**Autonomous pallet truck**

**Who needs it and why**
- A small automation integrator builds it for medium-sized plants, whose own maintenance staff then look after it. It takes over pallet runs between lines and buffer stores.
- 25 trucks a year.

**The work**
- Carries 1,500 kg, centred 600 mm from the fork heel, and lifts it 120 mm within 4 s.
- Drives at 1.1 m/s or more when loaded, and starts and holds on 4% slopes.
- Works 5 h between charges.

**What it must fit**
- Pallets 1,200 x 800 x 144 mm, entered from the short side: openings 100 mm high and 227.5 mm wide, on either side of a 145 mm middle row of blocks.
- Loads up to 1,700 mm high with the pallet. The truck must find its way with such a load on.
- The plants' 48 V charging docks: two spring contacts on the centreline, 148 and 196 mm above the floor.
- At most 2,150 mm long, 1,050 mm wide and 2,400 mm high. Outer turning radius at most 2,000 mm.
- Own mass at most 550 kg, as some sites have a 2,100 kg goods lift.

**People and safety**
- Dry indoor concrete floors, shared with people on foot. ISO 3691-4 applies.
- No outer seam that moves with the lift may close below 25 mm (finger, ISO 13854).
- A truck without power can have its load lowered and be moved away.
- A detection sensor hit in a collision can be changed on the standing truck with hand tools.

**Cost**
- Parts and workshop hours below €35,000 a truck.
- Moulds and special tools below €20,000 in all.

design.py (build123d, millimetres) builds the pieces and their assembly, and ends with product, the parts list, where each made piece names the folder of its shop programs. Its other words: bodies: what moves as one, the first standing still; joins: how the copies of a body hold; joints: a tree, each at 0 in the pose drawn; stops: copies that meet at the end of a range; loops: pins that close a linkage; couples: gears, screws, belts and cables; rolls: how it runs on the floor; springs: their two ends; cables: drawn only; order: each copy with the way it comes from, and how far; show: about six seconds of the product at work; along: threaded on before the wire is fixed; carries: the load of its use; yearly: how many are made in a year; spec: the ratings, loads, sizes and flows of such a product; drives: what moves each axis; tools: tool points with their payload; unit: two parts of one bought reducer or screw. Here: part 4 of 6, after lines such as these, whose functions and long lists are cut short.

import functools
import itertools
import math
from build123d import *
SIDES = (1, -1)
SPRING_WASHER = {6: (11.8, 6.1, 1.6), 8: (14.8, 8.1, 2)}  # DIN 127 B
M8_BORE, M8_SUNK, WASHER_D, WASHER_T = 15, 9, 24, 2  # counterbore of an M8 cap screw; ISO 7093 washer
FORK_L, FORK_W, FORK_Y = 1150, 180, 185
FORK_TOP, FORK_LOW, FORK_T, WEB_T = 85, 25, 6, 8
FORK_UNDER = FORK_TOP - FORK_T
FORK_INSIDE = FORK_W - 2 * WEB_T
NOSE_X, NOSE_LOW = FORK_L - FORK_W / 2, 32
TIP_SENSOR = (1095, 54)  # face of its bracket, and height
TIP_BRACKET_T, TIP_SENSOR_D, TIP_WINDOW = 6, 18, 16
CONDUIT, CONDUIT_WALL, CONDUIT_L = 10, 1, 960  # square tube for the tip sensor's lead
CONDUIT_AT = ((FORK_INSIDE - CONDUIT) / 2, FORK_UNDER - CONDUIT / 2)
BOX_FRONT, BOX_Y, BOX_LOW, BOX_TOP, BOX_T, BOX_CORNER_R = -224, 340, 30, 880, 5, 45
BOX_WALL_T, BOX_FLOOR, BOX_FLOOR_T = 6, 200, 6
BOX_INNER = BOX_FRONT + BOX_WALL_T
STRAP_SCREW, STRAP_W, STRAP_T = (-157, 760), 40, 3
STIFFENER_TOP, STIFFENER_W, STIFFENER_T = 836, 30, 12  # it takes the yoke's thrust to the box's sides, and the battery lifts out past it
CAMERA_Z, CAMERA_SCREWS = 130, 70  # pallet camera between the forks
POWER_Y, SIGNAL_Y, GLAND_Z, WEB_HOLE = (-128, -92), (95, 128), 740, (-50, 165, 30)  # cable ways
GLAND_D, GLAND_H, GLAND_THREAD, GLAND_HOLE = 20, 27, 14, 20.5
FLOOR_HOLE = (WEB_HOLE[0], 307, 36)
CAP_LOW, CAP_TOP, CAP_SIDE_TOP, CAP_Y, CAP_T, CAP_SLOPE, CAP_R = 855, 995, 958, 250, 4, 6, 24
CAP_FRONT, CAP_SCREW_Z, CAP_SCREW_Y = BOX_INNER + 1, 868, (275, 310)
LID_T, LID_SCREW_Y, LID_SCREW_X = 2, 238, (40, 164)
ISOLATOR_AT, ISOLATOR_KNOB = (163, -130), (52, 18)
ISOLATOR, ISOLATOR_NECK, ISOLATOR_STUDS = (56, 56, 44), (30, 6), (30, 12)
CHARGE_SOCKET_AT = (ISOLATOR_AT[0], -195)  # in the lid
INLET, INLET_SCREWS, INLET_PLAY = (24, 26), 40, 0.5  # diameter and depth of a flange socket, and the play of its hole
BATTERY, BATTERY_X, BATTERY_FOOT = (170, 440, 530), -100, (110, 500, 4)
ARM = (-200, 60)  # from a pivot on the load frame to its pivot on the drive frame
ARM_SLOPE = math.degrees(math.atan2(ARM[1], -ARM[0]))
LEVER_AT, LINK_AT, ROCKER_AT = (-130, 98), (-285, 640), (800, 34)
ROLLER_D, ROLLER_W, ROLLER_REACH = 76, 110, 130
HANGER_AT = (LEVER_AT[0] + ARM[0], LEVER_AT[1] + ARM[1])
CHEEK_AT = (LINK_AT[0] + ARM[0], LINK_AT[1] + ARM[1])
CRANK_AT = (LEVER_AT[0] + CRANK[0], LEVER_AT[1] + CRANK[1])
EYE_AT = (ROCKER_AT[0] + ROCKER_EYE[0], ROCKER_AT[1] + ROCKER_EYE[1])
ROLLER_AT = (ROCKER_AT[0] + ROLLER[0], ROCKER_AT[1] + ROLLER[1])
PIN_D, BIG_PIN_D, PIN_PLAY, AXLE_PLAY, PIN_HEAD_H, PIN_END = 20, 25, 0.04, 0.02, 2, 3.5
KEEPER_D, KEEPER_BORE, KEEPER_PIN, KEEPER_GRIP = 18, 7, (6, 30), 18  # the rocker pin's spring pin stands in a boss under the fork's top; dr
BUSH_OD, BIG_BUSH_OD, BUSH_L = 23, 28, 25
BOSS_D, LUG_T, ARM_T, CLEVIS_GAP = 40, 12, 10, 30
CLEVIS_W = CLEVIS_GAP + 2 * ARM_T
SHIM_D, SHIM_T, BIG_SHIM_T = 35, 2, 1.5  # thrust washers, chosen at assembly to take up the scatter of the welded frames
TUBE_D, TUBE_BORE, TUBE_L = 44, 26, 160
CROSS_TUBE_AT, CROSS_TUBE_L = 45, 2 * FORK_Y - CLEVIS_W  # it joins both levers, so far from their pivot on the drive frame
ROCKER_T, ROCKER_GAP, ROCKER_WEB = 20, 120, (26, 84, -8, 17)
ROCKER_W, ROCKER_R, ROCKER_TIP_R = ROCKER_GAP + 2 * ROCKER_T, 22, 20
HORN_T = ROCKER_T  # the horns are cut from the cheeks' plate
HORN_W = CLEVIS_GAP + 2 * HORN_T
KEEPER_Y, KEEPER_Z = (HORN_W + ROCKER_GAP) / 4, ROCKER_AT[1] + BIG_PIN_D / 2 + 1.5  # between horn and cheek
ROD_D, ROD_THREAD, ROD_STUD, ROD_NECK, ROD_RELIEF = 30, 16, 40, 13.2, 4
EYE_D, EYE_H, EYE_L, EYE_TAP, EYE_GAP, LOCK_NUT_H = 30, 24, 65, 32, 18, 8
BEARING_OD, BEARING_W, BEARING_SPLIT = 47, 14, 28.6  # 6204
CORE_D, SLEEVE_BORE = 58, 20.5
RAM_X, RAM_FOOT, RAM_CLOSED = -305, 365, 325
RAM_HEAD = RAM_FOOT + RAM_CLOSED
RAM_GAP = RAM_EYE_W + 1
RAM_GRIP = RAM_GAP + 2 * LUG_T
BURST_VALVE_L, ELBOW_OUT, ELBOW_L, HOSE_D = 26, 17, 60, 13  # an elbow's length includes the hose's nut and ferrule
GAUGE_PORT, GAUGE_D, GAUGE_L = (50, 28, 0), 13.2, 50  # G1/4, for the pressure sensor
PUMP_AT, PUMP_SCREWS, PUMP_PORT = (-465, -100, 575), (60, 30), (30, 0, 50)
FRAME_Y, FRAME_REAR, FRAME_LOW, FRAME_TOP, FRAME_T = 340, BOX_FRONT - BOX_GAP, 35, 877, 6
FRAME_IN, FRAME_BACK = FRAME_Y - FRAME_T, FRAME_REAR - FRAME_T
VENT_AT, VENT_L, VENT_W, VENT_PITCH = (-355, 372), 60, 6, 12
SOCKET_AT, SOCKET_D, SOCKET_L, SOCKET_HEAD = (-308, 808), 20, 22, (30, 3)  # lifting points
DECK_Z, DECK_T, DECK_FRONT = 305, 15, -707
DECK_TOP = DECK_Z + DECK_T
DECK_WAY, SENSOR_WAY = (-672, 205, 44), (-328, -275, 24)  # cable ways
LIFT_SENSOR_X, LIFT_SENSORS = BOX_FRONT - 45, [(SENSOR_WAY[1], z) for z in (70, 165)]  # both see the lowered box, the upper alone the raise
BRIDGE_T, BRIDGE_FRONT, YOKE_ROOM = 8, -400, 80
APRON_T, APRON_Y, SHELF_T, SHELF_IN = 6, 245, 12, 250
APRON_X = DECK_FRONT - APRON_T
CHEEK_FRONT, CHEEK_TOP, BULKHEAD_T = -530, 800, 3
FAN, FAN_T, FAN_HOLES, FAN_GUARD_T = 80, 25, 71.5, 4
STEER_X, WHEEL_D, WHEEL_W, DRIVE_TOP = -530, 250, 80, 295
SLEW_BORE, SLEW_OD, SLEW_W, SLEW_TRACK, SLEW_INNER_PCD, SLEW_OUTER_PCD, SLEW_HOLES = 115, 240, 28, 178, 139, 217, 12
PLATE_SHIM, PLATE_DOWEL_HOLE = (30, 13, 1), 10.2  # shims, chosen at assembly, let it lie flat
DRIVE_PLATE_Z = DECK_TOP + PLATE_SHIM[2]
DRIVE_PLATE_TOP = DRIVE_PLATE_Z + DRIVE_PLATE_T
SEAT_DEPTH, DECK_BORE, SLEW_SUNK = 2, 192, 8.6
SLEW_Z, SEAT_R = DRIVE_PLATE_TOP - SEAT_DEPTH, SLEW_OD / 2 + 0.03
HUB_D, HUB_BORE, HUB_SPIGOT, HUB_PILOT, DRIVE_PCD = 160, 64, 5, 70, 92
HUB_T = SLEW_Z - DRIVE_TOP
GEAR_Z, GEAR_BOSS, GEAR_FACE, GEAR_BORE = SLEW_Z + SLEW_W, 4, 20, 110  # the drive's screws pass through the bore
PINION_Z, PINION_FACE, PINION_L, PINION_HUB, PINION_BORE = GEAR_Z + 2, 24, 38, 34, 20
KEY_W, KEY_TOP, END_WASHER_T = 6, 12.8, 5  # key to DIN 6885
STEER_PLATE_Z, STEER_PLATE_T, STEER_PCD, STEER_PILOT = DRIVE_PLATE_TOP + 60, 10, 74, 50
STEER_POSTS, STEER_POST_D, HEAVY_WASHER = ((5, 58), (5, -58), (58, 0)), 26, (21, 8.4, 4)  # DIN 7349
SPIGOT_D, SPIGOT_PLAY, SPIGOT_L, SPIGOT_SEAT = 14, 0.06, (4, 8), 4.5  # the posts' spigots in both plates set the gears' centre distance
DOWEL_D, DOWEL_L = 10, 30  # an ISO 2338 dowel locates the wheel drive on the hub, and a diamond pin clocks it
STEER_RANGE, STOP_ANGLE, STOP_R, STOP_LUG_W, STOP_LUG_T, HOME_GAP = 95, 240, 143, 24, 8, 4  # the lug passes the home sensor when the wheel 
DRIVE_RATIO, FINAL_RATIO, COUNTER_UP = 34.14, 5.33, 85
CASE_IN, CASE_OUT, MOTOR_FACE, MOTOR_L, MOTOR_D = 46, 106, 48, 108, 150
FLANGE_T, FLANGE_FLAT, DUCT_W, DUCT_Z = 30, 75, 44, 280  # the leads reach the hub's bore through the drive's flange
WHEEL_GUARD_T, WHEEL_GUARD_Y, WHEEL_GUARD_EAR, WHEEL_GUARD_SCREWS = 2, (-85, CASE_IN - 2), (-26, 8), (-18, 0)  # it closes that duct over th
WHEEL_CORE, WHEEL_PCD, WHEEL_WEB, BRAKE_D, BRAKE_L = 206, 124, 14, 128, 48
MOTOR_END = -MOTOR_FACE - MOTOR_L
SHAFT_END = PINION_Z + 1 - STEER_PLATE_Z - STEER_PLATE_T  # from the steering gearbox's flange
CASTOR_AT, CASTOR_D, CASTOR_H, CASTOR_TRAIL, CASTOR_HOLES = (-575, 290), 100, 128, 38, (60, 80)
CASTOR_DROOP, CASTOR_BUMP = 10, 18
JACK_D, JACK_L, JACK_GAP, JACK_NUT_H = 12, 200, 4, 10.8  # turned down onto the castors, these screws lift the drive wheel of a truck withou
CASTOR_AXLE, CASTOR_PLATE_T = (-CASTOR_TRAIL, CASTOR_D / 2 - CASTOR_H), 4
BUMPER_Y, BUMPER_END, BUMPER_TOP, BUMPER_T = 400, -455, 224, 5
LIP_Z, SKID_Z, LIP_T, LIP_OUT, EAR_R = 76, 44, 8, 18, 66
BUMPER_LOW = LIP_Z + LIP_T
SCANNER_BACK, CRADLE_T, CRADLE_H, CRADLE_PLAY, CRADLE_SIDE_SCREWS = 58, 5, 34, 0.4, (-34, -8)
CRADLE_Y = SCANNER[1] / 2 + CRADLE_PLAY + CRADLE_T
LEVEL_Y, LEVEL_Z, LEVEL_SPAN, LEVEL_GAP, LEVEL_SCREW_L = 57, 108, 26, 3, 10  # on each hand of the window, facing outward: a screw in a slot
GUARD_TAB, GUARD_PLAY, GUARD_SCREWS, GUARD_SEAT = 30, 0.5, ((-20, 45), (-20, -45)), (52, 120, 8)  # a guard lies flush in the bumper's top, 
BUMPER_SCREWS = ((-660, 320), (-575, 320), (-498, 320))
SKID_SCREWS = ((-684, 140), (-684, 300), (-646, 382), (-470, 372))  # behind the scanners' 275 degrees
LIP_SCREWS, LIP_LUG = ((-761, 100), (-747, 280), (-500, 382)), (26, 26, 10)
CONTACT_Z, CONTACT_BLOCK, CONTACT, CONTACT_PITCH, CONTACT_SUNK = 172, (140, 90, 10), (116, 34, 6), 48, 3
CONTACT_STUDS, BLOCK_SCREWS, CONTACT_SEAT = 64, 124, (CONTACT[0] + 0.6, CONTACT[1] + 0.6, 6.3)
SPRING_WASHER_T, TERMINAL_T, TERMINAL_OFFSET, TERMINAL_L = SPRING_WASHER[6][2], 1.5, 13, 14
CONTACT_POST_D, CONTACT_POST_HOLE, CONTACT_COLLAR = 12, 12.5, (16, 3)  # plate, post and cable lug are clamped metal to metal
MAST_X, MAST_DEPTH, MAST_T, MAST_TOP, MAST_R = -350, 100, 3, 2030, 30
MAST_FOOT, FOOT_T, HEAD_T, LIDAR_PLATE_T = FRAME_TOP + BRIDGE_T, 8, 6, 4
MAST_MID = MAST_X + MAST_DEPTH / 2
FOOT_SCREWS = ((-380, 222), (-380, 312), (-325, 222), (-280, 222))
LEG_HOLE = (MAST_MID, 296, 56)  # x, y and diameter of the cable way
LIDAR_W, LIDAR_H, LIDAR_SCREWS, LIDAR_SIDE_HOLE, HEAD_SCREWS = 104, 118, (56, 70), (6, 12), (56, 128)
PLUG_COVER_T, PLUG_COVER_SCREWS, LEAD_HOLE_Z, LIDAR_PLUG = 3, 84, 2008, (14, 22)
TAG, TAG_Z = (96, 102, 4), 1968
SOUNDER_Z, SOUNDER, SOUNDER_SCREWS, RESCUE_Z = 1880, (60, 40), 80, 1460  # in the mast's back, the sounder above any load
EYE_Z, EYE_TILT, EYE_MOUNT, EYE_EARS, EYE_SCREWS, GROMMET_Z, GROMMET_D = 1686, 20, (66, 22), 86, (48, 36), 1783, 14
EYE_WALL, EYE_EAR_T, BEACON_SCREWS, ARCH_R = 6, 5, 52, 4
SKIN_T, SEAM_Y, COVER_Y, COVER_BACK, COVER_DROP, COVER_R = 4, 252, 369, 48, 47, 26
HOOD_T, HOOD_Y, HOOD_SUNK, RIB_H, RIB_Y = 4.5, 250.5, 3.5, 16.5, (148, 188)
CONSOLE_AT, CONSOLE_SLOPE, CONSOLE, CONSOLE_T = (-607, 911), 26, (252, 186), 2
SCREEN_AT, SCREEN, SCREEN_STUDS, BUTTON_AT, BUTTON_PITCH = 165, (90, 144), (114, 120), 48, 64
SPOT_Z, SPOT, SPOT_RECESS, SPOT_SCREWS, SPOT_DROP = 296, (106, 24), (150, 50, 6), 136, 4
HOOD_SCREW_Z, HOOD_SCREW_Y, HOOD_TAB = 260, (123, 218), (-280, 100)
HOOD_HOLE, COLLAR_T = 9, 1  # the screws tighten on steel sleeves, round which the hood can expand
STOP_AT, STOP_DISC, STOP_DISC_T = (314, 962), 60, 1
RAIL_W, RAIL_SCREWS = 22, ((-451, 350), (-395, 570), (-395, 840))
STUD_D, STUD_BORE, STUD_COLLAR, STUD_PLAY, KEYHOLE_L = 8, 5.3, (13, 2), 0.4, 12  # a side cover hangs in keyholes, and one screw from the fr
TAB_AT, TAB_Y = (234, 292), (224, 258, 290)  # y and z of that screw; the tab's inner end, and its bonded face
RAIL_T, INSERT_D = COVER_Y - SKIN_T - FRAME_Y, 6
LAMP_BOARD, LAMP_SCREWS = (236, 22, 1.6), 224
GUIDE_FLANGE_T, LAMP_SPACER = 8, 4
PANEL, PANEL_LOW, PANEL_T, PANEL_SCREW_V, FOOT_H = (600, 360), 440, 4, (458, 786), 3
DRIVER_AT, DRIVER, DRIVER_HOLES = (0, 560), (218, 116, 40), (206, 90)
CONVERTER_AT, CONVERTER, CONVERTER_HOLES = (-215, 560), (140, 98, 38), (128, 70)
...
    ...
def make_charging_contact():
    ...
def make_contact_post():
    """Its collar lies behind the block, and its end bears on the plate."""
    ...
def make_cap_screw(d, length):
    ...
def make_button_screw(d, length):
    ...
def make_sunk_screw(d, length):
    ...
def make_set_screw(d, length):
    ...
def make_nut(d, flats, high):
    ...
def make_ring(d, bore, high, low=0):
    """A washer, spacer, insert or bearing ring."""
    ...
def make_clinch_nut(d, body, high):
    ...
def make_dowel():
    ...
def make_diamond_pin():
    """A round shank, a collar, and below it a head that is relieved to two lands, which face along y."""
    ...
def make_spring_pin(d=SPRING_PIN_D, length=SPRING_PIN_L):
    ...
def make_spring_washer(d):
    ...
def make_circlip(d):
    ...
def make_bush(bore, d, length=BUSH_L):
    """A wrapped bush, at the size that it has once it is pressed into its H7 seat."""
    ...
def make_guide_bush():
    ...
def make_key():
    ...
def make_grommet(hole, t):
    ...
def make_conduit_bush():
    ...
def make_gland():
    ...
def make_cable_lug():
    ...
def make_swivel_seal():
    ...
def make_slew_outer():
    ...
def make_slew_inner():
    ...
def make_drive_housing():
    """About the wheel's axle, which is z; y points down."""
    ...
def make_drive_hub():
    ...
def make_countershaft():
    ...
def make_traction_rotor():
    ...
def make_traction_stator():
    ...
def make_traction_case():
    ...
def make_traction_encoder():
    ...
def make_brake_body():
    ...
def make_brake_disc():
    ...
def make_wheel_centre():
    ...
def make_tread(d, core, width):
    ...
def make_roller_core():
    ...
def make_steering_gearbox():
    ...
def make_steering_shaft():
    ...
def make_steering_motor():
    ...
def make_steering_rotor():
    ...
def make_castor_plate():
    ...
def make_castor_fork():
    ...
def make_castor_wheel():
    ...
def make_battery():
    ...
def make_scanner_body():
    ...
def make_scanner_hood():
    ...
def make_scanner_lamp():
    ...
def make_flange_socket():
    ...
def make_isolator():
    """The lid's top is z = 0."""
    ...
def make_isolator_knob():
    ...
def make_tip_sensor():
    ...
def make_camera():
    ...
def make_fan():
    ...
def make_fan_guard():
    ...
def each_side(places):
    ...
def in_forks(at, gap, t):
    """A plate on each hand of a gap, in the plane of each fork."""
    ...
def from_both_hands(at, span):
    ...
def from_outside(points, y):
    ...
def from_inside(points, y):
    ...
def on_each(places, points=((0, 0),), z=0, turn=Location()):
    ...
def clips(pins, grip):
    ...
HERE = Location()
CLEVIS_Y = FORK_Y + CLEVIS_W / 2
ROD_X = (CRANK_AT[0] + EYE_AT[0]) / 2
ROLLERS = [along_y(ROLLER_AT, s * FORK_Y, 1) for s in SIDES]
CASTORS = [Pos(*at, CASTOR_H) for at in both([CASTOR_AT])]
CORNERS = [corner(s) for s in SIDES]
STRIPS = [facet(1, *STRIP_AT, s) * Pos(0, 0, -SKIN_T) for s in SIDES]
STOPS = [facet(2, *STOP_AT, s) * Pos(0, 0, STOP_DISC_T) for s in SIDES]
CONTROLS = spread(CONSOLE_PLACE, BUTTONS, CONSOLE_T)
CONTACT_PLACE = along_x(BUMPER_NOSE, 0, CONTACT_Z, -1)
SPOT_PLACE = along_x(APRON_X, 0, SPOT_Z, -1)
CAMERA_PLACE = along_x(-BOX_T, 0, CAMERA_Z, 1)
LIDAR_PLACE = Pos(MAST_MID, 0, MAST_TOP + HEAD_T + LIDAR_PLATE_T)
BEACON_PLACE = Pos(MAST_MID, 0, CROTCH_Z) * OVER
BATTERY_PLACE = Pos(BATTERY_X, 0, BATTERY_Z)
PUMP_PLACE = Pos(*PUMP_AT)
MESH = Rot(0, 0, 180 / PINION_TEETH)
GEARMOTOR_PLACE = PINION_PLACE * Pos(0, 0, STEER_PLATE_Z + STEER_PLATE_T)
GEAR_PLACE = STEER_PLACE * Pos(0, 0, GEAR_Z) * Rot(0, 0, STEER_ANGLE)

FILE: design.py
HUB_PLACE = STEER_PLACE * Pos(0, 0, DRIVE_TOP)
SLEW_PLACE = STEER_PLACE * Pos(0, 0, SLEW_Z)
BOARD_HOLES_AT = moved(BOARD_AT, grid(*BOARD_HOLES))
CONTACT_TOP = CONTACT_BLOCK[2] - CONTACT_SUNK + CONTACT[2]
TERMINALS = spread(CONTACT_PLACE, both([(CONTACT_STUDS / 2, CONTACT_PITCH / 2)]))
CROWN_FIXINGS = spread(CROWN_PLACE, both([(0, HOOD_TAB[1])]))
BOX_GLANDS = [along_x(BOX_FRONT, y, GLAND_Z, -1) for y in POWER_Y + SIGNAL_Y]
LAMP_Z = -GUIDE_FLANGE_T - LAMP_SPACER
GEAR_TOP, POST_TOP = GEAR_BOSS + GEAR_FACE, STEER_PLATE_Z + SPIGOT_L[1]
PLAIN_POSTS = on_each(TERMINALS, [(-CONTACT_STUDS, 0)])
LUG_BACK = -CONTACT_COLLAR[1] - TERMINAL_T
BURST_PLACE = RAM_PLACE * RAM_PORTS[0]
ISOLATOR_PLACE = LID_PLACE * Pos(*ISOLATOR_AT)
PLUG_COVER_PLACE = along_x(MAST_X + MAST_DEPTH, 0, LEAD_HOLE_Z, 1)
SOUNDER_PLACE, RESCUE_PLACE = (along_x(MAST_X + MAST_DEPTH, 0, z, 1) for z in (SOUNDER_Z, RESCUE_Z))
CHARGE_SOCKET_PLACE = LID_PLACE * Pos(*CHARGE_SOCKET_AT)
EAR_FACES = [c * along_x(CRADLE_T - SCANNER_BACK, 0, CRADLE_Z, 1) for c in CORNERS]
DRIVER_LID = PANEL_PLACE * Pos(*DRIVER_AT, DRIVER[2])
POWER_POSTS = {name: DRIVER_LID * Pos(u, 0, POWER_POST[1]) * Rot(0, 0, 90) for name, u in POWER_U.items()}
KEEPERS = both([(ROCKER_AT[0], FORK_Y + KEEPER_Y)])
TAB_FIXINGS = [along_x(APRON_X - HOOD_T, s * TAB_AT[0], TAB_AT[1], -1) for s in SIDES]

AT = {
    # Drive frame
    "Deck": [Pos(0, 0, DECK_Z)],
    "Frame back": [across(FRAME_BACK)],
    "Frame side": [upright(s * (FRAME_Y - FRAME_T / 2), FRAME_T) for s in SIDES],
    "Bridge": [Pos(0, 0, FRAME_TOP)],
    "Bulkhead": [HERE],
    "Apron": [across(APRON_X)],
    "Shelf": [Pos(0, 0, BUMPER_TOP), Pos(0, 0, BUMPER_TOP + SHELF_T) * OVER],
    "Hanger": [upright(s * FORK_Y, LUG_T) for s in SIDES],
    "Cross beam": [Pos(0, 0, DECK_Z) * across(RAM_X - LUG_T / 2)],
    "Cheek": [upright(s * FORK_Y, LUG_T) for s in SIDES],
    "Ram lug": [upright(s * (RAM_GAP + LUG_T) / 2, LUG_T) for s in SIDES],
    "Frame boss": from_outside([HANGER_AT, CHEEK_AT], FORK_Y - BUSH_L / 2),
    "Frame bush": from_outside([HANGER_AT, CHEEK_AT], FORK_Y + BUSH_L / 2),
    "Lifting socket": from_outside([SOCKET_AT], FRAME_Y),
    "Socket nut": from_inside([SOCKET_AT], FRAME_IN),
    "Fan": from_inside([VENT_AT], FRAME_IN),
    "Finger guard": from_inside([VENT_AT], FRAME_IN - FAN_T),
    "Fan screw": from_inside(moved(VENT_AT, grid(FAN_HOLES, FAN_HOLES)), FRAME_IN - FAN_T - FAN_GUARD_T),
    "Lift sensor": [along_x(LIFT_SENSOR_X, *at, 1) for at in LIFT_SENSORS],
    "Lift sensor nut": [along_x(FRAME_BACK, *at, -1) for at in LIFT_SENSORS],
    "Crown nut": on_each(CROWN_FIXINGS, z=-HOOD_T - BULKHEAD_T, turn=OVER),
    "Deck grommet": spread(HERE, both([DECK_WAY]), DECK_TOP),
    "Sensor grommet": spread(HERE, [SENSOR_WAY], DECK_TOP),
    "Leg grommet": spread(HERE, both([LEG_HOLE]), FRAME_TOP, OVER),
    # Bumper
    "Bumper top": [Pos(0, 0, BUMPER_TOP - BUMPER_T)],
    "Bumper front": [Pos(0, 0, BUMPER_LOW)],
    "Bumper side": [Pos(0, 0, CRADLE_Z), Pos(0, 0, CRADLE_Z) * OVER],
    "Guard seat": on_each(CORNERS, z=BUMPER_TOP - BUMPER_T - GUARD_SEAT[2]),
    "Scanner guard": on_each(CORNERS, z=BUMPER_TOP - BUMPER_T),
    "Guard screw": on_each(CORNERS, GUARD_SCREWS, BUMPER_TOP),
    "Bumper lip": [Pos(0, 0, LIP_Z)],
    "Lip lug": spread(HERE, both(LIP_SCREWS), BUMPER_LOW),
    "Lip screw": spread(HERE, both(LIP_SCREWS), LIP_Z, OVER),
    "Bumper screw": spread(HERE, both(BUMPER_SCREWS), BUMPER_TOP - BUMPER_T, OVER),
    "Skid": [Pos(0, 0, SKID_Z)],
    "Skid spacer": spread(HERE, both(SKID_SCREWS), LIP_Z, OVER),
    "Skid screw": spread(HERE, both(SKID_SCREWS), SKID_Z, OVER),
    "Scanner cradle": on_each(CORNERS, z=CRADLE_Z),
    "Scanner body": CORNERS,
    "Scanner window": CORNERS,
    "Scanner lamp": CORNERS,
    "Scanner screw": [c * at for c in CORNERS for at in from_outside([(x, CRADLE_Z) for x in CRADLE_SIDE_SCREWS], CRADLE_Y)],
    "Levelling screw": on_each(EAR_FACES, LEVEL_SCREWS, LEVEL_SCREW_L - LEVEL_GAP - CRADLE_T),
    "Cradle washer": on_each(EAR_FACES, LEVEL_HOLES),
    "Cradle screw": on_each(EAR_FACES, LEVEL_HOLES, 1),
    "Contact block": [CONTACT_PLACE],
    "Charging contact": spread(CONTACT_PLACE, both([(0, CONTACT_PITCH / 2)]), CONTACT_BLOCK[2] - CONTACT_SUNK),
    "Contact post": on_each(TERMINALS + PLAIN_POSTS, turn=OVER),
    "Contact screw": on_each(PLAIN_POSTS, z=CONTACT_TOP),
    "Terminal screw": on_each(TERMINALS, z=CONTACT_TOP),
    "Cable lug": on_each(TERMINALS, z=-CONTACT_COLLAR[1], turn=Rot(0, 180, 0)),
    "Contact washer": on_each(TERMINALS, z=LUG_BACK, turn=OVER) + on_each(PLAIN_POSTS, z=-CONTACT_COLLAR[1], turn=OVER),
    "Lug nut": on_each(TERMINALS, z=LUG_BACK - SPRING_WASHER_T, turn=OVER),
    "Contact nut": on_each(PLAIN_POSTS, z=-CONTACT_COLLAR[1] - SPRING_WASHER_T, turn=OVER),
    "Block screw": spread(CONTACT_PLACE, pair(BLOCK_SCREWS), CONTACT_BLOCK[2]),
    # Castors
    "Castor slide": CASTORS,
    "Castor post": spread(HERE, both(POSTS), SLIDE_TOP),
    "Post screw": spread(HERE, both(POSTS), CASTOR_H, OVER),
    "Castor spring": spread(HERE, both(POSTS), SLIDE_TOP),
    "Guide bush": each_side(lambda s: [at for x, y in POSTS for at in (Pos(x, s * y, DECK_TOP), Pos(x, s * y, BUMPER_TOP) * OVER)]),
    "Stop washer": spread(HERE, both(POSTS), SLIDE_TOP + POST_L),
    "Stop screw": spread(HERE, both(POSTS), SLIDE_TOP + POST_L + WASHER_T),
    "Jack nut": spread(HERE, both([CASTOR_AT]), DECK_TOP),
    "Jack screw": spread(HERE, both([CASTOR_AT]), SLIDE_TOP + CASTOR_BUMP + JACK_GAP + JACK_L),
    "Castor plate": CASTORS,
    "Castor fork": CASTORS,
    "Castor wheel": [c * along_y(CASTOR_AXLE, 0, 1) for c in CASTORS],
    "Castor screw": on_each(CASTORS, grid(*CASTOR_HOLES), -CASTOR_PLATE_T, OVER),
    # Steering
    "Drive plate": [Pos(0, 0, DRIVE_PLATE_Z)],
    "Plate shim": spread(HERE, PLATE_SCREWS, DECK_TOP),
    "Plate dowel": spread(HERE, PLATE_DOWELS, DRIVE_PLATE_TOP - DOWEL_L),
    "Plate screw": spread(HERE, PLATE_SCREWS, DECK_Z, OVER),
    "Slewing outer ring": [SLEW_PLACE],
    "Slewing inner ring": [SLEW_PLACE],
    "Slewing screw": spread(SLEW_PLACE, ring(SLEW_OUTER_PCD, SLEW_HOLES, 15), SLEW_W - SLEW_SUNK),
    "Swivel hub": [HUB_PLACE],
    "Hub screw": spread(HUB_PLACE, ring(SLEW_INNER_PCD, SLEW_HOLES // 2), M8_SUNK, OVER),
    "Drive screw": spread(HUB_PLACE, ring(DRIVE_PCD, 4, 45), HUB_T + HUB_SPIGOT),
    "Drive dowel": spread(HUB_PLACE, pair(DRIVE_PCD)[:1], -DOWEL_L / 2),
    "Diamond pin": spread(HUB_PLACE, pair(DRIVE_PCD)[1:], -DOWEL_L / 2),
    "Swivel seal": [HUB_PLACE * Pos(0, 0, HUB_T + HUB_SPIGOT)],
    "Wheel guard": [STEER_PLACE * Pos(0, 0, DUCT_Z)],
    "Wheel guard screw": on_each(WHEEL_GUARD_FIXINGS, z=WHEEL_GUARD_T),
    "Steering gear": [GEAR_PLACE],
    "Gear screw": spread(GEAR_PLACE, GEAR_SCREWS[2:], GEAR_TOP),
    "Stop lug": [STOP_PLACE * Pos(0, 0, GEAR_Z + GEAR_TOP)],
    "Stop lug screw": spread(GEAR_PLACE, GEAR_SCREWS[:2], GEAR_TOP + STOP_LUG_T),
    "End post": on_each(END_POSTS, z=DRIVE_PLATE_TOP),
    "End post washer": on_each(END_POSTS, z=POST_TOP),
    "End post screw": on_each(END_POSTS, z=POST_TOP + WASHER_T),
    "Home sensor": [HOME_PLACE * Pos(0, 0, GEAR_Z + GEAR_TOP - HOME_GAP - 40)],
    "Home sensor nut": [HOME_PLACE * Pos(0, 0, DRIVE_PLATE_TOP)],
    "Steering post": on_each(MOTOR_POSTS, z=DRIVE_PLATE_TOP),
    "Steering plate": [PINION_PLACE * Pos(0, 0, STEER_PLATE_Z)],
    "Steering plate washer": spread(GEARMOTOR_PLACE, STEER_POSTS),
    "Steering plate screw": spread(GEARMOTOR_PLACE, STEER_POSTS, HEAVY_WASHER[2]),
    "Steering gearbox": [GEARMOTOR_PLACE],
    "Steering shaft": [GEARMOTOR_PLACE * MESH],
    "Steering motor": [GEARMOTOR_PLACE],
    "Steering rotor": [GEARMOTOR_PLACE],
    "Gearbox screw": spread(GEARMOTOR_PLACE, ring(STEER_PCD, 4, 45), -STEER_PLATE_T, OVER),
    "Key": [GEARMOTOR_PLACE * MESH * Pos(0, 0, SHAFT_END + PINION_L / 2)],
    "Steering pinion": [PINION_PLACE * MESH * Pos(0, 0, PINION_Z)],
    "Pinion washer": [PINION_PLACE * Pos(0, 0, PINION_Z) * OVER],
    "Pinion screw": [PINION_PLACE * Pos(0, 0, PINION_Z - END_WASHER_T) * OVER],
    # Wheel drive
    **dict.fromkeys(("Drive housing", "Wheel hub", "Wheel centre", "Drive tyre", "Traction motor", "Traction stator", "Traction rotor", "Traction encoder"), [AXLE_PLACE]),
    "Countershaft": [AXLE_PLACE * Pos(0, -COUNTER_UP)],
    "Brake": [AXLE_PLACE * Pos(0, 0, CASE_OUT)],
    "Brake disc": [AXLE_PLACE * Pos(0, 0, CASE_OUT)],
    "Hub bearing": [AXLE_PLACE * Pos(0, 0, z) for z in (-38, 50)],
    "Rotor bearing": [AXLE_PLACE * Pos(0, 0, z) for z in (-MOTOR_FACE, MOTOR_END)],
    "Hub seal": [AXLE_PLACE * Pos(0, 0, CASE_IN)],
    "Wheel bolt": spread(AXLE_PLACE, ring(WHEEL_PCD, 6), -WHEEL_WEB, OVER),
    # Load frame
    "Box shell": [HERE],
    "Box front": [across(BOX_FRONT)],
    "Box floor": [Pos(0, 0, BOX_FLOOR)],
    "Stiffener": [Pos(BOX_INNER, 0, STIFFENER_TOP - STIFFENER_T)],
    "Yoke": [upright(s * (RAM_GAP + LUG_T) / 2, LUG_T) for s in SIDES],
    "Box lug": [upright(s * FORK_Y, LUG_T) for s in SIDES],
    "Box boss": from_outside([LINK_AT], FORK_Y - BUSH_L / 2),
    "Box bush": from_outside([LINK_AT], FORK_Y + BUSH_L / 2),
    "Fork top": [Pos(0, s * FORK_Y, FORK_UNDER) for s in SIDES],
    "Fork web": in_forks((0, 0), FORK_INSIDE, WEB_T),
    "Fork nose": [Pos(NOSE_X, s * FORK_Y, NOSE_LOW) for s in SIDES],
    "Pin keeper": spread(HERE, KEEPERS, KEEPER_Z),
    "Tip bracket": [Pos(0, s * FORK_Y) * across(TIP_SENSOR[0]) for s in SIDES],
    "Tip sensor": [along_x(TIP_SENSOR[0], s * FORK_Y, TIP_SENSOR[1], 1) for s in SIDES],
    "Tip sensor nut": [along_x(TIP_SENSOR[0], s * FORK_Y, TIP_SENSOR[1], -1) for s in SIDES],
    "Pallet camera": [CAMERA_PLACE],
    "Camera screw": spread(CAMERA_PLACE, pair(CAMERA_SCREWS), BOX_T),
    "Conduit": [Pos(0, s * FORK_Y + CONDUIT_AT[0], CONDUIT_AT[1]) for s in SIDES],
    "Conduit bush": [along_x(x, s * FORK_Y + CONDUIT_AT[0], CONDUIT_AT[1], way) for s in SIDES for x, way in ((0, -1), (CONDUIT_L, 1))],
    "Web grommet": [along_y(WEB_HOLE[:2], y + WEB_T, 1) for y in (FORK_Y + FORK_INSIDE / 2, FORK_Y - FORK_W / 2, FORK_INSIDE / 2 - FORK_Y)],
    "Floor grommet": spread(HERE, [FLOOR_HOLE], BATTERY_Z),
    "Box gland": BOX_GLANDS,
    "Box gland nut": on_each(BOX_GLANDS, z=-BOX_WALL_T, turn=OVER),
    "Battery": [BATTERY_PLACE],
    "Battery screw": spread(BATTERY_PLACE, BATTERY_SCREWS, BATTERY_FOOT[2]),
    "Battery strap": [Pos(STRAP_SCREW[0], 0)],
    "Strap nut": from_inside([STRAP_SCREW], BOX_Y - BOX_T - STRAP_T),
    "Strap screw": from_outside([STRAP_SCREW], BOX_Y),
    "Left cap": [HERE],
    "Right cap": [HERE],
    "Cap screw": [along_x(CAP_T, s * y, CAP_SCREW_Z, 1) for s in SIDES for y in CAP_SCREW_Y],
    "Lid insert": spread(LID_PLACE, LID_SCREWS, -LID_T),
    "Lid": [Pos(CAP_FRONT, 0, CAP_TOP)],
    "Lid screw": spread(LID_PLACE, LID_SCREWS),
    **dict.fromkeys(("Isolator", "Isolator nut", "Isolator knob"), [ISOLATOR_PLACE]),
    "Charging socket": [CHARGE_SOCKET_PLACE],
    "Charging socket screw": spread(CHARGE_SOCKET_PLACE, pair(INLET_SCREWS), FOOT_H),
    "Charging socket nut": spread(CHARGE_SOCKET_PLACE, pair(INLET_SCREWS), -LID_T, OVER),
    # Lift linkage
    "Lever tube": [along_y(LEVER_AT, s * FORK_Y, 1) for s in SIDES],
    "Lever plate": in_forks(LEVER_AT, CLEVIS_GAP, ARM_T),
    "Cross tube": [along_y(HANGER_AT, 0, 1) * Rot(0, 0, ARM_SLOPE) * Pos(CROSS_TUBE_AT, 0)],
    "Lever bush": from_both_hands(LEVER_AT, TUBE_L - 1),
    "Lever shim": from_both_hands(LEVER_AT, FORK_INSIDE - 2 * BIG_SHIM_T),
    "Hanger shim": from_both_hands(HANGER_AT, CLEVIS_GAP - 2 * SHIM_T),
    "Lever pin": from_inside([LEVER_AT], FORK_Y - FORK_W / 2),
    "Link plate": in_forks(LINK_AT, CLEVIS_GAP, ARM_T),
    "Link web": [Pos(LINK_AT[0] + ARM[0] / 2, s * FORK_Y, LINK_AT[1] + ARM[1] / 2) * Rot(0, ARM_SLOPE, 0) for s in SIDES],
    "Link pin": from_outside([LINK_AT], CLEVIS_Y),
    "Link shim": from_both_hands(LINK_AT, CLEVIS_GAP - 2 * SHIM_T),
    "Frame pin": from_outside([HANGER_AT, CHEEK_AT], CLEVIS_Y),
    "Push rod": [along_x(ROD_X, s * FORK_Y, CRANK_AT[1], 1) for s in SIDES],
    "Crank lock nut": [along_x(CRANK_AT[0] + EYE_L, s * FORK_Y, CRANK_AT[1], 1) for s in SIDES],
    "Lock nut": [along_x(EYE_AT[0] - EYE_L, s * FORK_Y, EYE_AT[1], -1) for s in SIDES],
    "Crank eye": [upright(s * FORK_Y, BUSH_L, CRANK_AT) for s in SIDES],
    "Rod eye": [upright(s * FORK_Y, BUSH_L, EYE_AT) * Rot(0, 0, 180) for s in SIDES],
    "Eye bush": from_outside([CRANK_AT, EYE_AT], FORK_Y + BUSH_L / 2),
    "Crank pin": from_outside([CRANK_AT], CLEVIS_Y),
    "Crank shim": from_both_hands(CRANK_AT, CLEVIS_GAP - 2 * SHIM_T),
    "Horn pin": from_outside([EYE_AT], FORK_Y + HORN_W / 2),
    "Horn spring pin": [along_x(EYE_AT[0] - EYE_D / 2, s * (FORK_Y + (HORN_W - HORN_T) / 2), EYE_AT[1], -1) for s in SIDES],
    "Rocker web": [Pos(ROCKER_AT[0] + ROCKER_WEB[0], s * FORK_Y, ROCKER_AT[1] + ROCKER_WEB[2]) for s in SIDES],
    "Rocker horn": in_forks(ROCKER_AT, CLEVIS_GAP, HORN_T),
    "Rocker cheek": in_forks(ROCKER_AT, ROCKER_GAP, ROCKER_T),
    "Rocker bush": from_both_hands(ROCKER_AT, ROCKER_W),
    "Rocker shim": from_both_hands(ROCKER_AT, FORK_INSIDE - 2 * BIG_SHIM_T),
    "Rocker pin": on_each(from_outside([ROCKER_AT], FORK_Y + FORK_W / 2), turn=Rot(0, 0, 90)),
    "Rocker spring pin": spread(HERE, KEEPERS, ROCKER_AT[1] + BIG_PIN_D / 2 - KEEPER_GRIP, OVER),
    "Roller core": ROLLERS,
    "Roller tyre": ROLLERS,
    "Roller sleeve": on_each(ROLLERS, z=BEARING_W - ROLLER_W / 2),
    "Bearing outer ring": from_both_hands(ROLLER_AT, ROLLER_W - 2 * BEARING_W),
    "Bearing inner ring": from_both_hands(ROLLER_AT, ROLLER_W - 2 * BEARING_W),
    "Roller spacer": from_both_hands(ROLLER_AT, ROLLER_W),
    "Roller axle": from_outside([ROLLER_AT], FORK_Y + ROCKER_W / 2),
    "Axle spring pin": [along_x(ROLLER_AT[0] + ROCKER_TIP_R - 2, s * (FORK_Y + (ROCKER_W - ROCKER_T) / 2), ROLLER_AT[1], 1) for s in SIDES],
    # Hydraulics
    "Cylinder barrel": [RAM_PLACE],
    "Cylinder rod": [RAM_PLACE],
    "Foot pin": [along_y((RAM_X, RAM_FOOT), -RAM_GRIP / 2, -1)],
    "Head pin": [along_y((RAM_X, RAM_HEAD), RAM_GRIP / 2, 1)],
    "Burst valve": [BURST_PLACE],
    "Port fitting": [BURST_PLACE * Pos(0, 0, BURST_VALVE_L), PUMP_PLACE * along_y(PUMP_PORT[:2], PUMP_PORT[2], 1)],
    "Breather": [RAM_PLACE * RAM_PORTS[1]],
    "Pressure sensor": [PUMP_PLACE * along_x(*GAUGE_PORT, 1)],
    **dict.fromkeys(("Pump block", "Pump motor", "Oil tank"), [PUMP_PLACE]),
    "Pump screw": [along_y(at, -FORK_Y - LUG_T / 2, -1) for at in PUMP_HOLES],
    # Electrical panel
    "Panel": [PANEL_PLACE * Pos(0, 0, -PANEL_T)],
    "Panel screw": spread(PANEL_PLACE, PANEL_HOLES),
    "Panel gland": spread(PANEL_PLACE, PANEL_GLANDS, -PANEL_T, OVER),
    "Panel gland nut": spread(PANEL_PLACE, PANEL_GLANDS),
    "Entry frame": [along_x(CHEEK_FRONT, -PANEL_SLOT_AT[0], PANEL_SLOT_AT[1], 1)],
    "Entry screw": spread(PANEL_PLACE, moved(PANEL_SLOT_AT, pair(ENTRY_SCREWS))),
    "Motor driver": spread(PANEL_PLACE, [DRIVER_AT]),
    "Driver terminals": [DRIVER_LID],
    "Phase lug": [POWER_POSTS[name] for name in "uvw"],
    "Supply lug": [POWER_POSTS[name] for name in ("minus", "plus")],

    "Lug washer": on_each(POWER_POSTS.values(), z=RING_LUG_T),
    "Lug screw": on_each(POWER_POSTS.values(), z=RING_LUG_T + SPRING_WASHER[8][2]),
    "Converter": spread(PANEL_PLACE, [CONVERTER_AT]),
    "Computer": spread(PANEL_PLACE, [COMPUTER_AT]),
    "Contactor": spread(PANEL_PLACE, CONTACTOR_AT) + spread(PANEL_PLACE, [CHARGE_AT], turn=Rot(0, 0, 90)),
    "Precharge": spread(PANEL_PLACE, [PRECHARGE_AT]),
    "Brake relay": spread(PANEL_PLACE, [RELAY_AT]),
    "Fuse block": spread(PANEL_PLACE, [FUSE_AT]),
    "Unit screw": spread(PANEL_PLACE, UNIT_HOLES, FOOT_H),
    "Mounting rail": spread(PANEL_PLACE, [RAIL_AT]),
    "Rail screw": spread(PANEL_PLACE, moved(RAIL_AT, pair(RAIL_HOLES)), 1),
    "Safety controller": spread(PANEL_PLACE, [(SAFETY_U, RAIL_AT[1])]),
    "Network switch": spread(PANEL_PLACE, [(SWITCH_U, RAIL_AT[1])]),
    "Radio": spread(PANEL_PLACE, [(RADIO_U, RAIL_AT[1])]),
    "Board standoff": spread(PANEL_PLACE, BOARD_HOLES_AT),
    "Output board": spread(PANEL_PLACE, [BOARD_AT], BOARD_LIFT),
    "Board screw": spread(PANEL_PLACE, BOARD_HOLES_AT, BOARD_LIFT + BOARD[2]),
    # Mast
    "Mast front": [across(MAST_X)],
    "Mast back": [across(MAST_X + MAST_DEPTH - MAST_T)],
    "Mast side": [Pos(MAST_MID, 0), Pos(MAST_MID, 0) * Rot(0, 0, 180)],
    "Mast arch": [Pos(MAST_MID, 0)],
    "Mast head": [Pos(MAST_MID, 0, MAST_TOP)],
    "Mast foot": [Pos(0, 0, MAST_FOOT), Pos(0, 0, MAST_FOOT + FOOT_T) * OVER],
    "Mast screw": spread(HERE, both(FOOT_SCREWS), MAST_FOOT + FOOT_T),
    "Number plate": [along_x(MAST_X, 0, TAG_Z, -1)],
    "Lidar plate": [Pos(MAST_MID, 0, MAST_TOP + HEAD_T)],
    **dict.fromkeys(("Lidar base", "Lidar body", "Lidar window", "Lidar top"), [LIDAR_PLACE]),
    "Lidar screw": spread(LIDAR_PLACE, grid(*LIDAR_SCREWS), -LIDAR_PLATE_T, OVER),
    "Head screw": spread(LIDAR_PLACE, grid(*HEAD_SCREWS)),
    "Lidar grommet": [PLUG_COVER_PLACE],
    "Plug cover": [PLUG_COVER_PLACE],
    "Plug cover screw": spread(PLUG_COVER_PLACE, pair(PLUG_COVER_SCREWS), PLUG_COVER_T),
    "Sensor mount": [EYE_PLACE],
    "Obstacle sensor": [EYE_PLACE * EYE_SEAT],
    "Sensor dome": [EYE_PLACE * EYE_SEAT],
    "Sensor screw": spread(EYE_PLACE * EYE_SEAT, grid(*EYE_SCREWS), -EYE_WALL, OVER),
    "Mount screw": spread(EYE_PLACE, pair(EYE_EARS), EYE_EAR_T),
    "Mount nut": spread(EYE_PLACE, pair(EYE_EARS), -MAST_T, OVER),
    "Mast grommet": [along_x(MAST_X, 0, GROMMET_Z, -1)],
    "Status lamp": [BEACON_PLACE],
    "Status lamp screw": spread(BEACON_PLACE, both([(0, BEACON_SCREWS / 2)]), FOOT_H),
    "Sounder": [SOUNDER_PLACE],
    "Sounder screw": spread(SOUNDER_PLACE, pair(SOUNDER_SCREWS), FOOT_H),
    "Rescue socket": [RESCUE_PLACE],
    "Rescue socket screw": spread(RESCUE_PLACE, pair(INLET_SCREWS), FOOT_H),
    # Side covers
    "Left cover": [HERE],
    "Right cover": [HERE],
    "Cover rail": [upright(s * (FRAME_Y + RAIL_T / 2), RAIL_T) for s in SIDES],
    "Cover tab": [Pos(0, 0, TAB_AT[1]), Pos(0, 0, TAB_AT[1]) * OVER],
    "Tab sleeve": TAB_FIXINGS,
    "Tab screw": on_each(TAB_FIXINGS, z=COLLAR_T),
    "Cover insert": from_inside(RAIL_SCREWS, FRAME_Y),
    "Cover stud": from_inside(RAIL_SCREWS, FRAME_Y),
    "Cover screw": from_inside(RAIL_SCREWS, FRAME_IN - STUD_PLAY - STUD_COLLAR[1]),
    "Light guide": STRIPS,
    "Lamp spacer": on_each(STRIPS, pair(LAMP_SCREWS), -GUIDE_FLANGE_T, OVER),
    "Lamp board": on_each(STRIPS, z=LAMP_Z - LAMP_BOARD[2]),
    "Lamp screw": on_each(STRIPS, pair(LAMP_SCREWS), LAMP_Z - LAMP_BOARD[2], OVER),
    "Stop disc": on_each(STOPS, z=-STOP_DISC_T),
    "Stop button": STOPS,
    "Stop head": STOPS,
    "Stop nut": on_each(STOPS, z=-STOP_DISC_T - SKIN_T, turn=OVER),
    "Stop contacts": STOPS,
    # Hood
    "Hood": [HERE],
    "Console plate": [CONSOLE_PLACE],
    "Screen stud": spread(CONSOLE_PLACE, SCREEN_POSTS, CONSOLE_T, OVER),
    "Screen": spread(CONSOLE_PLACE, [(SCREEN_AT, 0)]),
    "Screen nut": spread(CONSOLE_PLACE, SCREEN_POSTS, -FOOT_H, OVER),
    "Control body": CONTROLS,
    "Start cap": CONTROLS[:1],
    "Reset cap": CONTROLS[1:2],
    "Key barrel": CONTROLS[2:],
    "Control nut": on_each(CONTROLS, z=-CONSOLE_T, turn=OVER),
    "Control contacts": CONTROLS,
    "Floor lamp": [SPOT_PLACE],
    "Floor lamp lens": [SPOT_PLACE],
    "Floor lamp screw": spread(SPOT_PLACE, moved((0, -SPOT_DROP), pair(SPOT_SCREWS)), FOOT_H),
    "Long standoff": [along_x(APRON_X, s * HOOD_SCREW_Y[0], HOOD_SCREW_Z, -1) for s in SIDES],
    "Short standoff": [along_x(APRON_X, s * HOOD_SCREW_Y[1], HOOD_SCREW_Z, -1) for s in SIDES],
    "Hood sleeve": HOOD_FIXINGS + CROWN_FIXINGS,
    "Hood screw": on_each(HOOD_FIXINGS, z=COLLAR_T),
    "Crown screw": on_each(CROWN_FIXINGS, z=COLLAR_T),
}
GRIPS = {"Link": CLEVIS_W, "Frame": CLEVIS_W, "Crank": CLEVIS_W, "Lever": FORK_W, "Foot": RAM_GRIP, "Head": RAM_GRIP}
AT |= {f"{name} circlip": clips(AT[f"{name} pin"], grip) for name, grip in GRIPS.items()}


def placed(piece, name):
    return [at * piece for at in AT[name]]


if __name__ == "__main__":
    assembly = Compound(children=[
        *placed(make_deck(), "Deck"),  # Deck
        *placed(make_frame_back(), "Frame back"),  # Frame back
        *placed(make_frame_side(), "Frame side"),  # Frame side
        *placed(make_bridge(), "Bridge"),  # Bridge
        *placed(make_bulkhead(), "Bulkhead"),  # Bulkhead
        *placed(make_apron(), "Apron"),  # Apron
        *placed(make_shelf(), "Shelf"),  # Shelf
        *placed(make_hanger(), "Hanger"),  # Hanger
        *placed(make_cross_beam(), "Cross beam"),  # Cross beam
        *placed(make_cheek(), "Cheek"),  # Cheek
        *placed(make_ram_lug(), "Ram lug"),  # Ram lug
        *placed(make_boss(), "Frame boss"),  # Frame boss
        *placed(make_bush(PIN_D, BUSH_OD), "Frame bush"),  # Frame bush
        *placed(make_lifting_socket(), "Lifting socket"),  # Lifting socket
        *placed(make_nut(SOCKET_D, 30, 10), "Socket nut"),  # Socket nut
        *placed(make_fan(), "Fan"),  # Fan
        *placed(make_fan_guard(), "Finger guard"),  # Finger guard
        *placed(make_cap_screw(4, 35), "Fan screw"),  # Fan screw
        *placed(make_tip_sensor(), "Lift sensor"),  # Lift sensor
        *placed(make_nut(TIP_SENSOR_D, 24, 4), "Lift sensor nut"),  # Lift sensor nut
        *placed(make_clinch_nut(6, 11, 4), "Crown nut"),  # Crown nut
        *placed(make_grommet(DECK_WAY[2], DECK_T), "Deck grommet"),  # Deck grommet
        *placed(make_grommet(SENSOR_WAY[2], DECK_T), "Sensor grommet"),  # Sensor grommet
        *placed(make_grommet(LEG_HOLE[2], BRIDGE_T + FOOT_T), "Leg grommet"),  # Leg grommet
        *placed(make_bumper_top(), "Bumper top"),  # Bumper top
        *placed(make_bumper_front(), "Bumper front"),  # Bumper front
        *placed(make_bumper_side(), "Bumper side"),  # Bumper side
        *placed(make_guard_seat(), "Guard seat"),  # Guard seat
        *placed(make_scanner_guard(), "Scanner guard"),  # Scanner guard
        *placed(make_sunk_screw(6, 12), "Guard screw"),  # Guard screw
        *placed(make_bumper_lip(), "Bumper lip"),  # Bumper lip
        *placed(make_lip_lug(), "Lip lug"),  # Lip lug
        *placed(make_sunk_screw(8, 16), "Lip screw"),  # Lip screw
        *placed(make_cap_screw(8, 16), "Bumper screw"),  # Bumper screw
        *placed(make_skid(), "Skid"),  # Skid
        *placed(make_skid_spacer(), "Skid spacer"),  # Skid spacer
        *placed(make_button_screw(8, 40), "Skid screw"),  # Skid screw
        *placed(make_scanner_cradle(), "Scanner cradle"),  # Scanner cradle
        *placed(make_scanner_body(), "Scanner body"),  # Scanner body
        *placed(make_scanner_hood(), "Scanner window"),  # Scanner window
        *placed(make_scanner_lamp(), "Scanner lamp"),  # Scanner lamp
        *placed(make_button_screw(5, 12), "Scanner screw"),  # Scanner screw
        *placed(make_set_screw(5, LEVEL_SCREW_L), "Levelling screw"),  # Levelling screw
        *placed(make_ring(10, 5.3, 1), "Cradle washer"),  # Cradle washer
        *placed(make_cap_screw(5, 16), "Cradle screw"),  # Cradle screw
        *placed(make_contact_block(), "Contact block"),  # Contact block
        *placed(make_charging_contact(), "Charging contact"),  # Charging contact
        *placed(make_contact_post(), "Contact post"),  # Contact post
        *placed(make_sunk_screw(6, 25), "Contact screw"),  # Contact screw
        *placed(make_sunk_screw(6, 30), "Terminal screw"),  # Terminal screw
        *placed(make_spring_washer(6), "Contact washer"),  # Contact washer
        *placed(make_nut(6, 10, 5.2), "Contact nut"),  # Contact nut
        *placed(make_cable_lug(), "Cable lug"),  # Cable lug
        *placed(make_nut(6, 10, 5.2), "Lug nut"),  # Lug nut
        *placed(make_sunk_screw(5, 16), "Block screw"),  # Block screw
        *placed(make_castor_slide(), "Castor slide"),  # Castor slide
        *placed(make_castor_post(), "Castor post"),  # Castor post
        *placed(make_cap_screw(8, 20), "Post screw"),  # Post screw
        *placed(make_castor_spring(), "Castor spring"),  # Castor spring
        *placed(make_guide_bush(), "Guide bush"),  # Guide bush
        *placed(make_ring(WASHER_D, 8.4, WASHER_T), "Stop washer"),  # Stop washer
        *placed(make_cap_screw(8, 16), "Stop screw"),  # Stop screw
        *placed(make_nut(JACK_D, 18, JACK_NUT_H), "Jack nut"),  # Jack nut
        *placed(make_jack_screw(), "Jack screw"),  # Jack screw
        *placed(make_castor_plate(), "Castor plate"),  # Castor plate
        *placed(make_castor_fork(), "Castor fork"),  # Castor fork
        *placed(make_castor_wheel(), "Castor wheel"),  # Castor wheel
        *placed(make_cap_screw(8, 12), "Castor screw"),  # Castor screw
        *placed(make_drive_plate(), "Drive plate"),  # Drive plate
        *placed(make_ring(*PLATE_SHIM), "Plate shim"),  # Plate shim
        *placed(make_dowel(), "Plate dowel"),  # Plate dowel
        *placed(make_cap_screw(12, 30), "Plate screw"),  # Plate screw
        *placed(make_slew_outer(), "Slewing outer ring"),  # Slewing outer ring
        *placed(make_slew_inner(), "Slewing inner ring"),  # Slewing inner ring
        *placed(make_cap_screw(8, 30), "Slewing screw"),  # Slewing screw
        *placed(make_swivel_hub(), "Swivel hub"),  # Swivel hub
        *placed(make_cap_screw(8, 45), "Hub screw"),  # Hub screw
        *placed(make_cap_screw(10, 65), "Drive screw"),  # Drive screw
        *placed(make_dowel(), "Drive dowel"),  # Drive dowel
        *placed(make_diamond_pin(), "Diamond pin"),  # Diamond pin
        *placed(make_swivel_seal(), "Swivel seal"),  # Swivel seal
        *placed(make_wheel_guard(), "Wheel guard"),  # Wheel guard
        *placed(make_button_screw(5, 10), "Wheel guard screw"),  # Wheel guard screw
        *placed(make_steering_gear(), "Steering gear"),  # Steering gear
        *placed(make_cap_screw(8, 35), "Gear screw"),  # Gear screw
        *placed(make_stop_lug(), "Stop lug"),  # Stop lug
        *placed(make_cap_screw(8, 45), "Stop lug screw"),  # Stop lug screw
        *placed(make_steering_post(), "End post"),  # End post
        *placed(make_ring(WASHER_D, 8.4, WASHER_T), "End post washer"),  # End post washer
        *placed(make_cap_screw(8, 90), "End post screw"),  # End post screw
        *placed(make_tip_sensor(), "Home sensor"),  # Home sensor
        *placed(make_nut(TIP_SENSOR_D, 24, 4), "Home sensor nut"),  # Home sensor nut
        *placed(make_steering_post(), "Steering post"),  # Steering post
        *placed(make_steering_plate(), "Steering plate"),  # Steering plate
        *placed(make_ring(*HEAVY_WASHER), "Steering plate washer"),  # Steering plate washer
        *placed(make_cap_screw(8, 90), "Steering plate screw"),  # Steering plate screw
        *placed(make_steering_gearbox(), "Steering gearbox"),  # Steering gearbox
        *placed(make_steering_shaft(), "Steering shaft"),  # Steering shaft
        *placed(make_steering_motor(), "Steering motor"),  # Steering motor
        *placed(make_steering_rotor(), "Steering rotor"),  # Steering rotor
        *placed(make_cap_screw(6, 20), "Gearbox screw"),  # Gearbox screw
        *placed(make_key(), "Key"),  # Key
        *placed(make_steering_pinion(), "Steering pinion"),  # Steering pinion
        *placed(make_pinion_washer(), "Pinion washer"),  # Pinion washer
        *placed(make_cap_screw(8, 20), "Pinion screw"),  # Pinion screw
        *placed(make_drive_housing(), "Drive housing"),  # Drive housing
        *placed(make_ring(80, 50, 16), "Hub bearing"),  # Hub bearing
        *placed(make_ring(116, 100, 6), "Hub seal"),  # Hub seal
        *placed(make_drive_hub(), "Wheel hub"),  # Wheel hub
        *placed(make_wheel_centre(), "Wheel centre"),  # Wheel centre
        *placed(make_tread(WHEEL_D, WHEEL_CORE, WHEEL_W), "Drive tyre"),  # Drive tyre
        *placed(make_cap_screw(10, 30), "Wheel bolt"),  # Wheel bolt
        *placed(make_countershaft(), "Countershaft"),  # Countershaft
        *placed(make_traction_case(), "Traction motor"),  # Traction motor
        *placed(make_traction_stator(), "Traction stator"),  # Traction stator
        *placed(make_traction_rotor(), "Traction rotor"),  # Traction rotor
        *placed(make_ring(42, 20, 12), "Rotor bearing"),  # Rotor bearing
        *placed(make_traction_encoder(), "Traction encoder"),  # Traction encoder
        *placed(make_brake_body(), "Brake"),  # Brake
        *placed(make_brake_disc(), "Brake disc"),  # Brake disc
        *placed(make_box_shell(), "Box shell"),  # Box shell
        *placed(make_box_front(), "Box front"),  # Box front
        *placed(make_box_floor(), "Box floor"),  # Box floor
        *placed(make_stiffener(), "Stiffener"),  # Stiffener
        *placed(make_yoke(), "Yoke"),  # Yoke
        *placed(make_box_lug(), "Box lug"),  # Box lug
        *placed(make_boss(), "Box boss"),  # Box boss
        *placed(make_bush(PIN_D, BUSH_OD), "Box bush"),  # Box bush
        *placed(make_fork_top(), "Fork top"),  # Fork top
        *placed(make_fork_web(), "Fork web"),  # Fork web
        *placed(make_fork_nose(), "Fork nose"),  # Fork nose
        *placed(make_pin_keeper(), "Pin keeper"),  # Pin keeper
        *placed(make_conduit(), "Conduit"),  # Conduit
        *placed(make_tip_bracket(), "Tip bracket"),  # Tip bracket
        *placed(make_tip_sensor(), "Tip sensor"),  # Tip sensor
        *placed(make_nut(TIP_SENSOR_D, 24, 4), "Tip sensor nut"),  # Tip sensor nut
        *placed(make_camera(), "Pallet camera"),  # Pallet camera
        *placed(make_button_screw(5, 12), "Camera screw"),  # Camera screw
        *placed(make_conduit_bush(), "Conduit bush"),  # Conduit bush
        *placed(make_grommet(WEB_HOLE[2], WEB_T), "Web grommet"),  # Web grommet
        *placed(make_grommet(FLOOR_HOLE[2], BOX_FLOOR_T), "Floor grommet"),  # Floor grommet
        *placed(make_gland(), "Box gland"),  # Box gland
        *placed(make_nut(GLAND_D, 26, 6), "Box gland nut"),  # Box gland nut
        *placed(make_battery(), "Battery"),  # Battery
        *placed(make_cap_screw(6, 10), "Battery screw"),  # Battery screw
        *placed(make_battery_strap(), "Battery strap"),  # Battery strap
        *placed(make_clinch_nut(6, 11, 4), "Strap nut"),  # Strap nut
        *placed(make_button_screw(6, 16), "Strap screw"),  # Strap screw
        *placed(make_left_cap(), "Left cap"),  # Left cap
        *placed(make_right_cap(), "Right cap"),  # Right cap
        *placed(make_button_screw(5, 10), "Cap screw"),  # Cap screw
        *placed(make_ring(5, 4, 8, -8), "Lid insert"),  # Lid insert
        *placed(make_lid(), "Lid"),  # Lid
        *placed(make_button_screw(4, 8), "Lid screw"),  # Lid screw
        *placed(make_isolator(), "Isolator"),  # Isolator
        *placed(make_nut(ISOLATOR_NECK[0], 38, 5), "Isolator nut"),  # Isolator nut
        *placed(make_isolator_knob(), "Isolator knob"),  # Isolator knob
        *placed(make_flange_socket(), "Charging socket"),  # Charging socket
        *placed(make_button_screw(4, 12), "Charging socket screw"),  # Charging socket screw
        *placed(make_nut(4, 7, 3.2), "Charging socket nut"),  # Charging socket nut
        *placed(make_lever_tube(), "Lever tube"),  # Lever tube
        *placed(make_lever_plate(), "Lever plate"),  # Lever plate
        *placed(make_cross_tube(), "Cross tube"),  # Cross tube
        *placed(make_bush(BIG_PIN_D, BIG_BUSH_OD), "Lever bush"),  # Lever bush
        *placed(make_ring(SHIM_D, BIG_PIN_D + 0.2, BIG_SHIM_T), "Lever shim"),  # Lever shim
        *placed(make_ring(SHIM_D, PIN_D + 0.2, SHIM_T), "Hanger shim"),  # Hanger shim
        *placed(make_lever_pin(), "Lever pin"),  # Lever pin
        *placed(make_circlip(BIG_PIN_D), "Lever circlip"),  # Lever circlip
        *placed(make_link_plate(), "Link plate"),  # Link plate
        *placed(make_link_web(), "Link web"),  # Link web
        *placed(make_link_pin(), "Link pin"),  # Link pin
        *placed(make_ring(SHIM_D, PIN_D + 0.2, SHIM_T), "Link shim"),  # Link shim
        *placed(make_circlip(PIN_D), "Link circlip"),  # Link circlip
        *placed(make_link_pin(), "Frame pin"),  # Frame pin
        *placed(make_circlip(PIN_D), "Frame circlip"),  # Frame circlip
        *placed(make_push_rod(), "Push rod"),  # Push rod
        *placed(make_nut(ROD_THREAD, 24, LOCK_NUT_H), "Crank lock nut"),  # Crank lock nut
        *placed(make_nut(ROD_THREAD, 24, LOCK_NUT_H), "Lock nut"),  # Lock nut
        *placed(make_crank_eye(), "Crank eye"),  # Crank eye
        *placed(make_rod_eye(), "Rod eye"),  # Rod eye
        *placed(make_bush(PIN_D, BUSH_OD), "Eye bush"),  # Eye bush
        *placed(make_link_pin(), "Crank pin"),  # Crank pin
        *placed(make_ring(SHIM_D, PIN_D + 0.2, SHIM_T), "Crank shim"),  # Crank shim
        *placed(make_circlip(PIN_D), "Crank circlip"),  # Crank circlip
        *placed(make_horn_pin(), "Horn pin"),  # Horn pin
        *placed(make_spring_pin(), "Horn spring pin"),  # Horn spring pin
        *placed(make_rocker_web(), "Rocker web"),  # Rocker web
        *placed(make_rocker_horn(), "Rocker horn"),  # Rocker horn
        *placed(make_rocker_cheek(), "Rocker cheek"),  # Rocker cheek
        *placed(make_bush(BIG_PIN_D, BIG_BUSH_OD, ROCKER_T), "Rocker bush"),  # Rocker bush
        *placed(make_ring(SHIM_D, BIG_PIN_D + 0.2, BIG_SHIM_T), "Rocker shim"),  # Rocker shim
        *placed(make_rocker_pin(), "Rocker pin"),  # Rocker pin
        *placed(make_spring_pin(*KEEPER_PIN), "Rocker spring pin"),  # Rocker spring pin
        *placed(make_roller_core(), "Roller core"),  # Roller core
        *placed(make_tread(ROLLER_D, CORE_D, ROLLER_W), "Roller tyre"),  # Roller tyre
        *placed(make_roller_sleeve(), "Roller sleeve"),  # Roller sleeve
        *placed(make_ring(BEARING_OD, BEARING_SPLIT, BEARING_W), "Bearing outer ring"),  # Bearing outer ring
        *placed(make_ring(BEARING_SPLIT, PIN_D, BEARING_W), "Bearing inner ring"),  # Bearing inner ring
        *placed(make_roller_spacer(), "Roller spacer"),  # Roller spacer
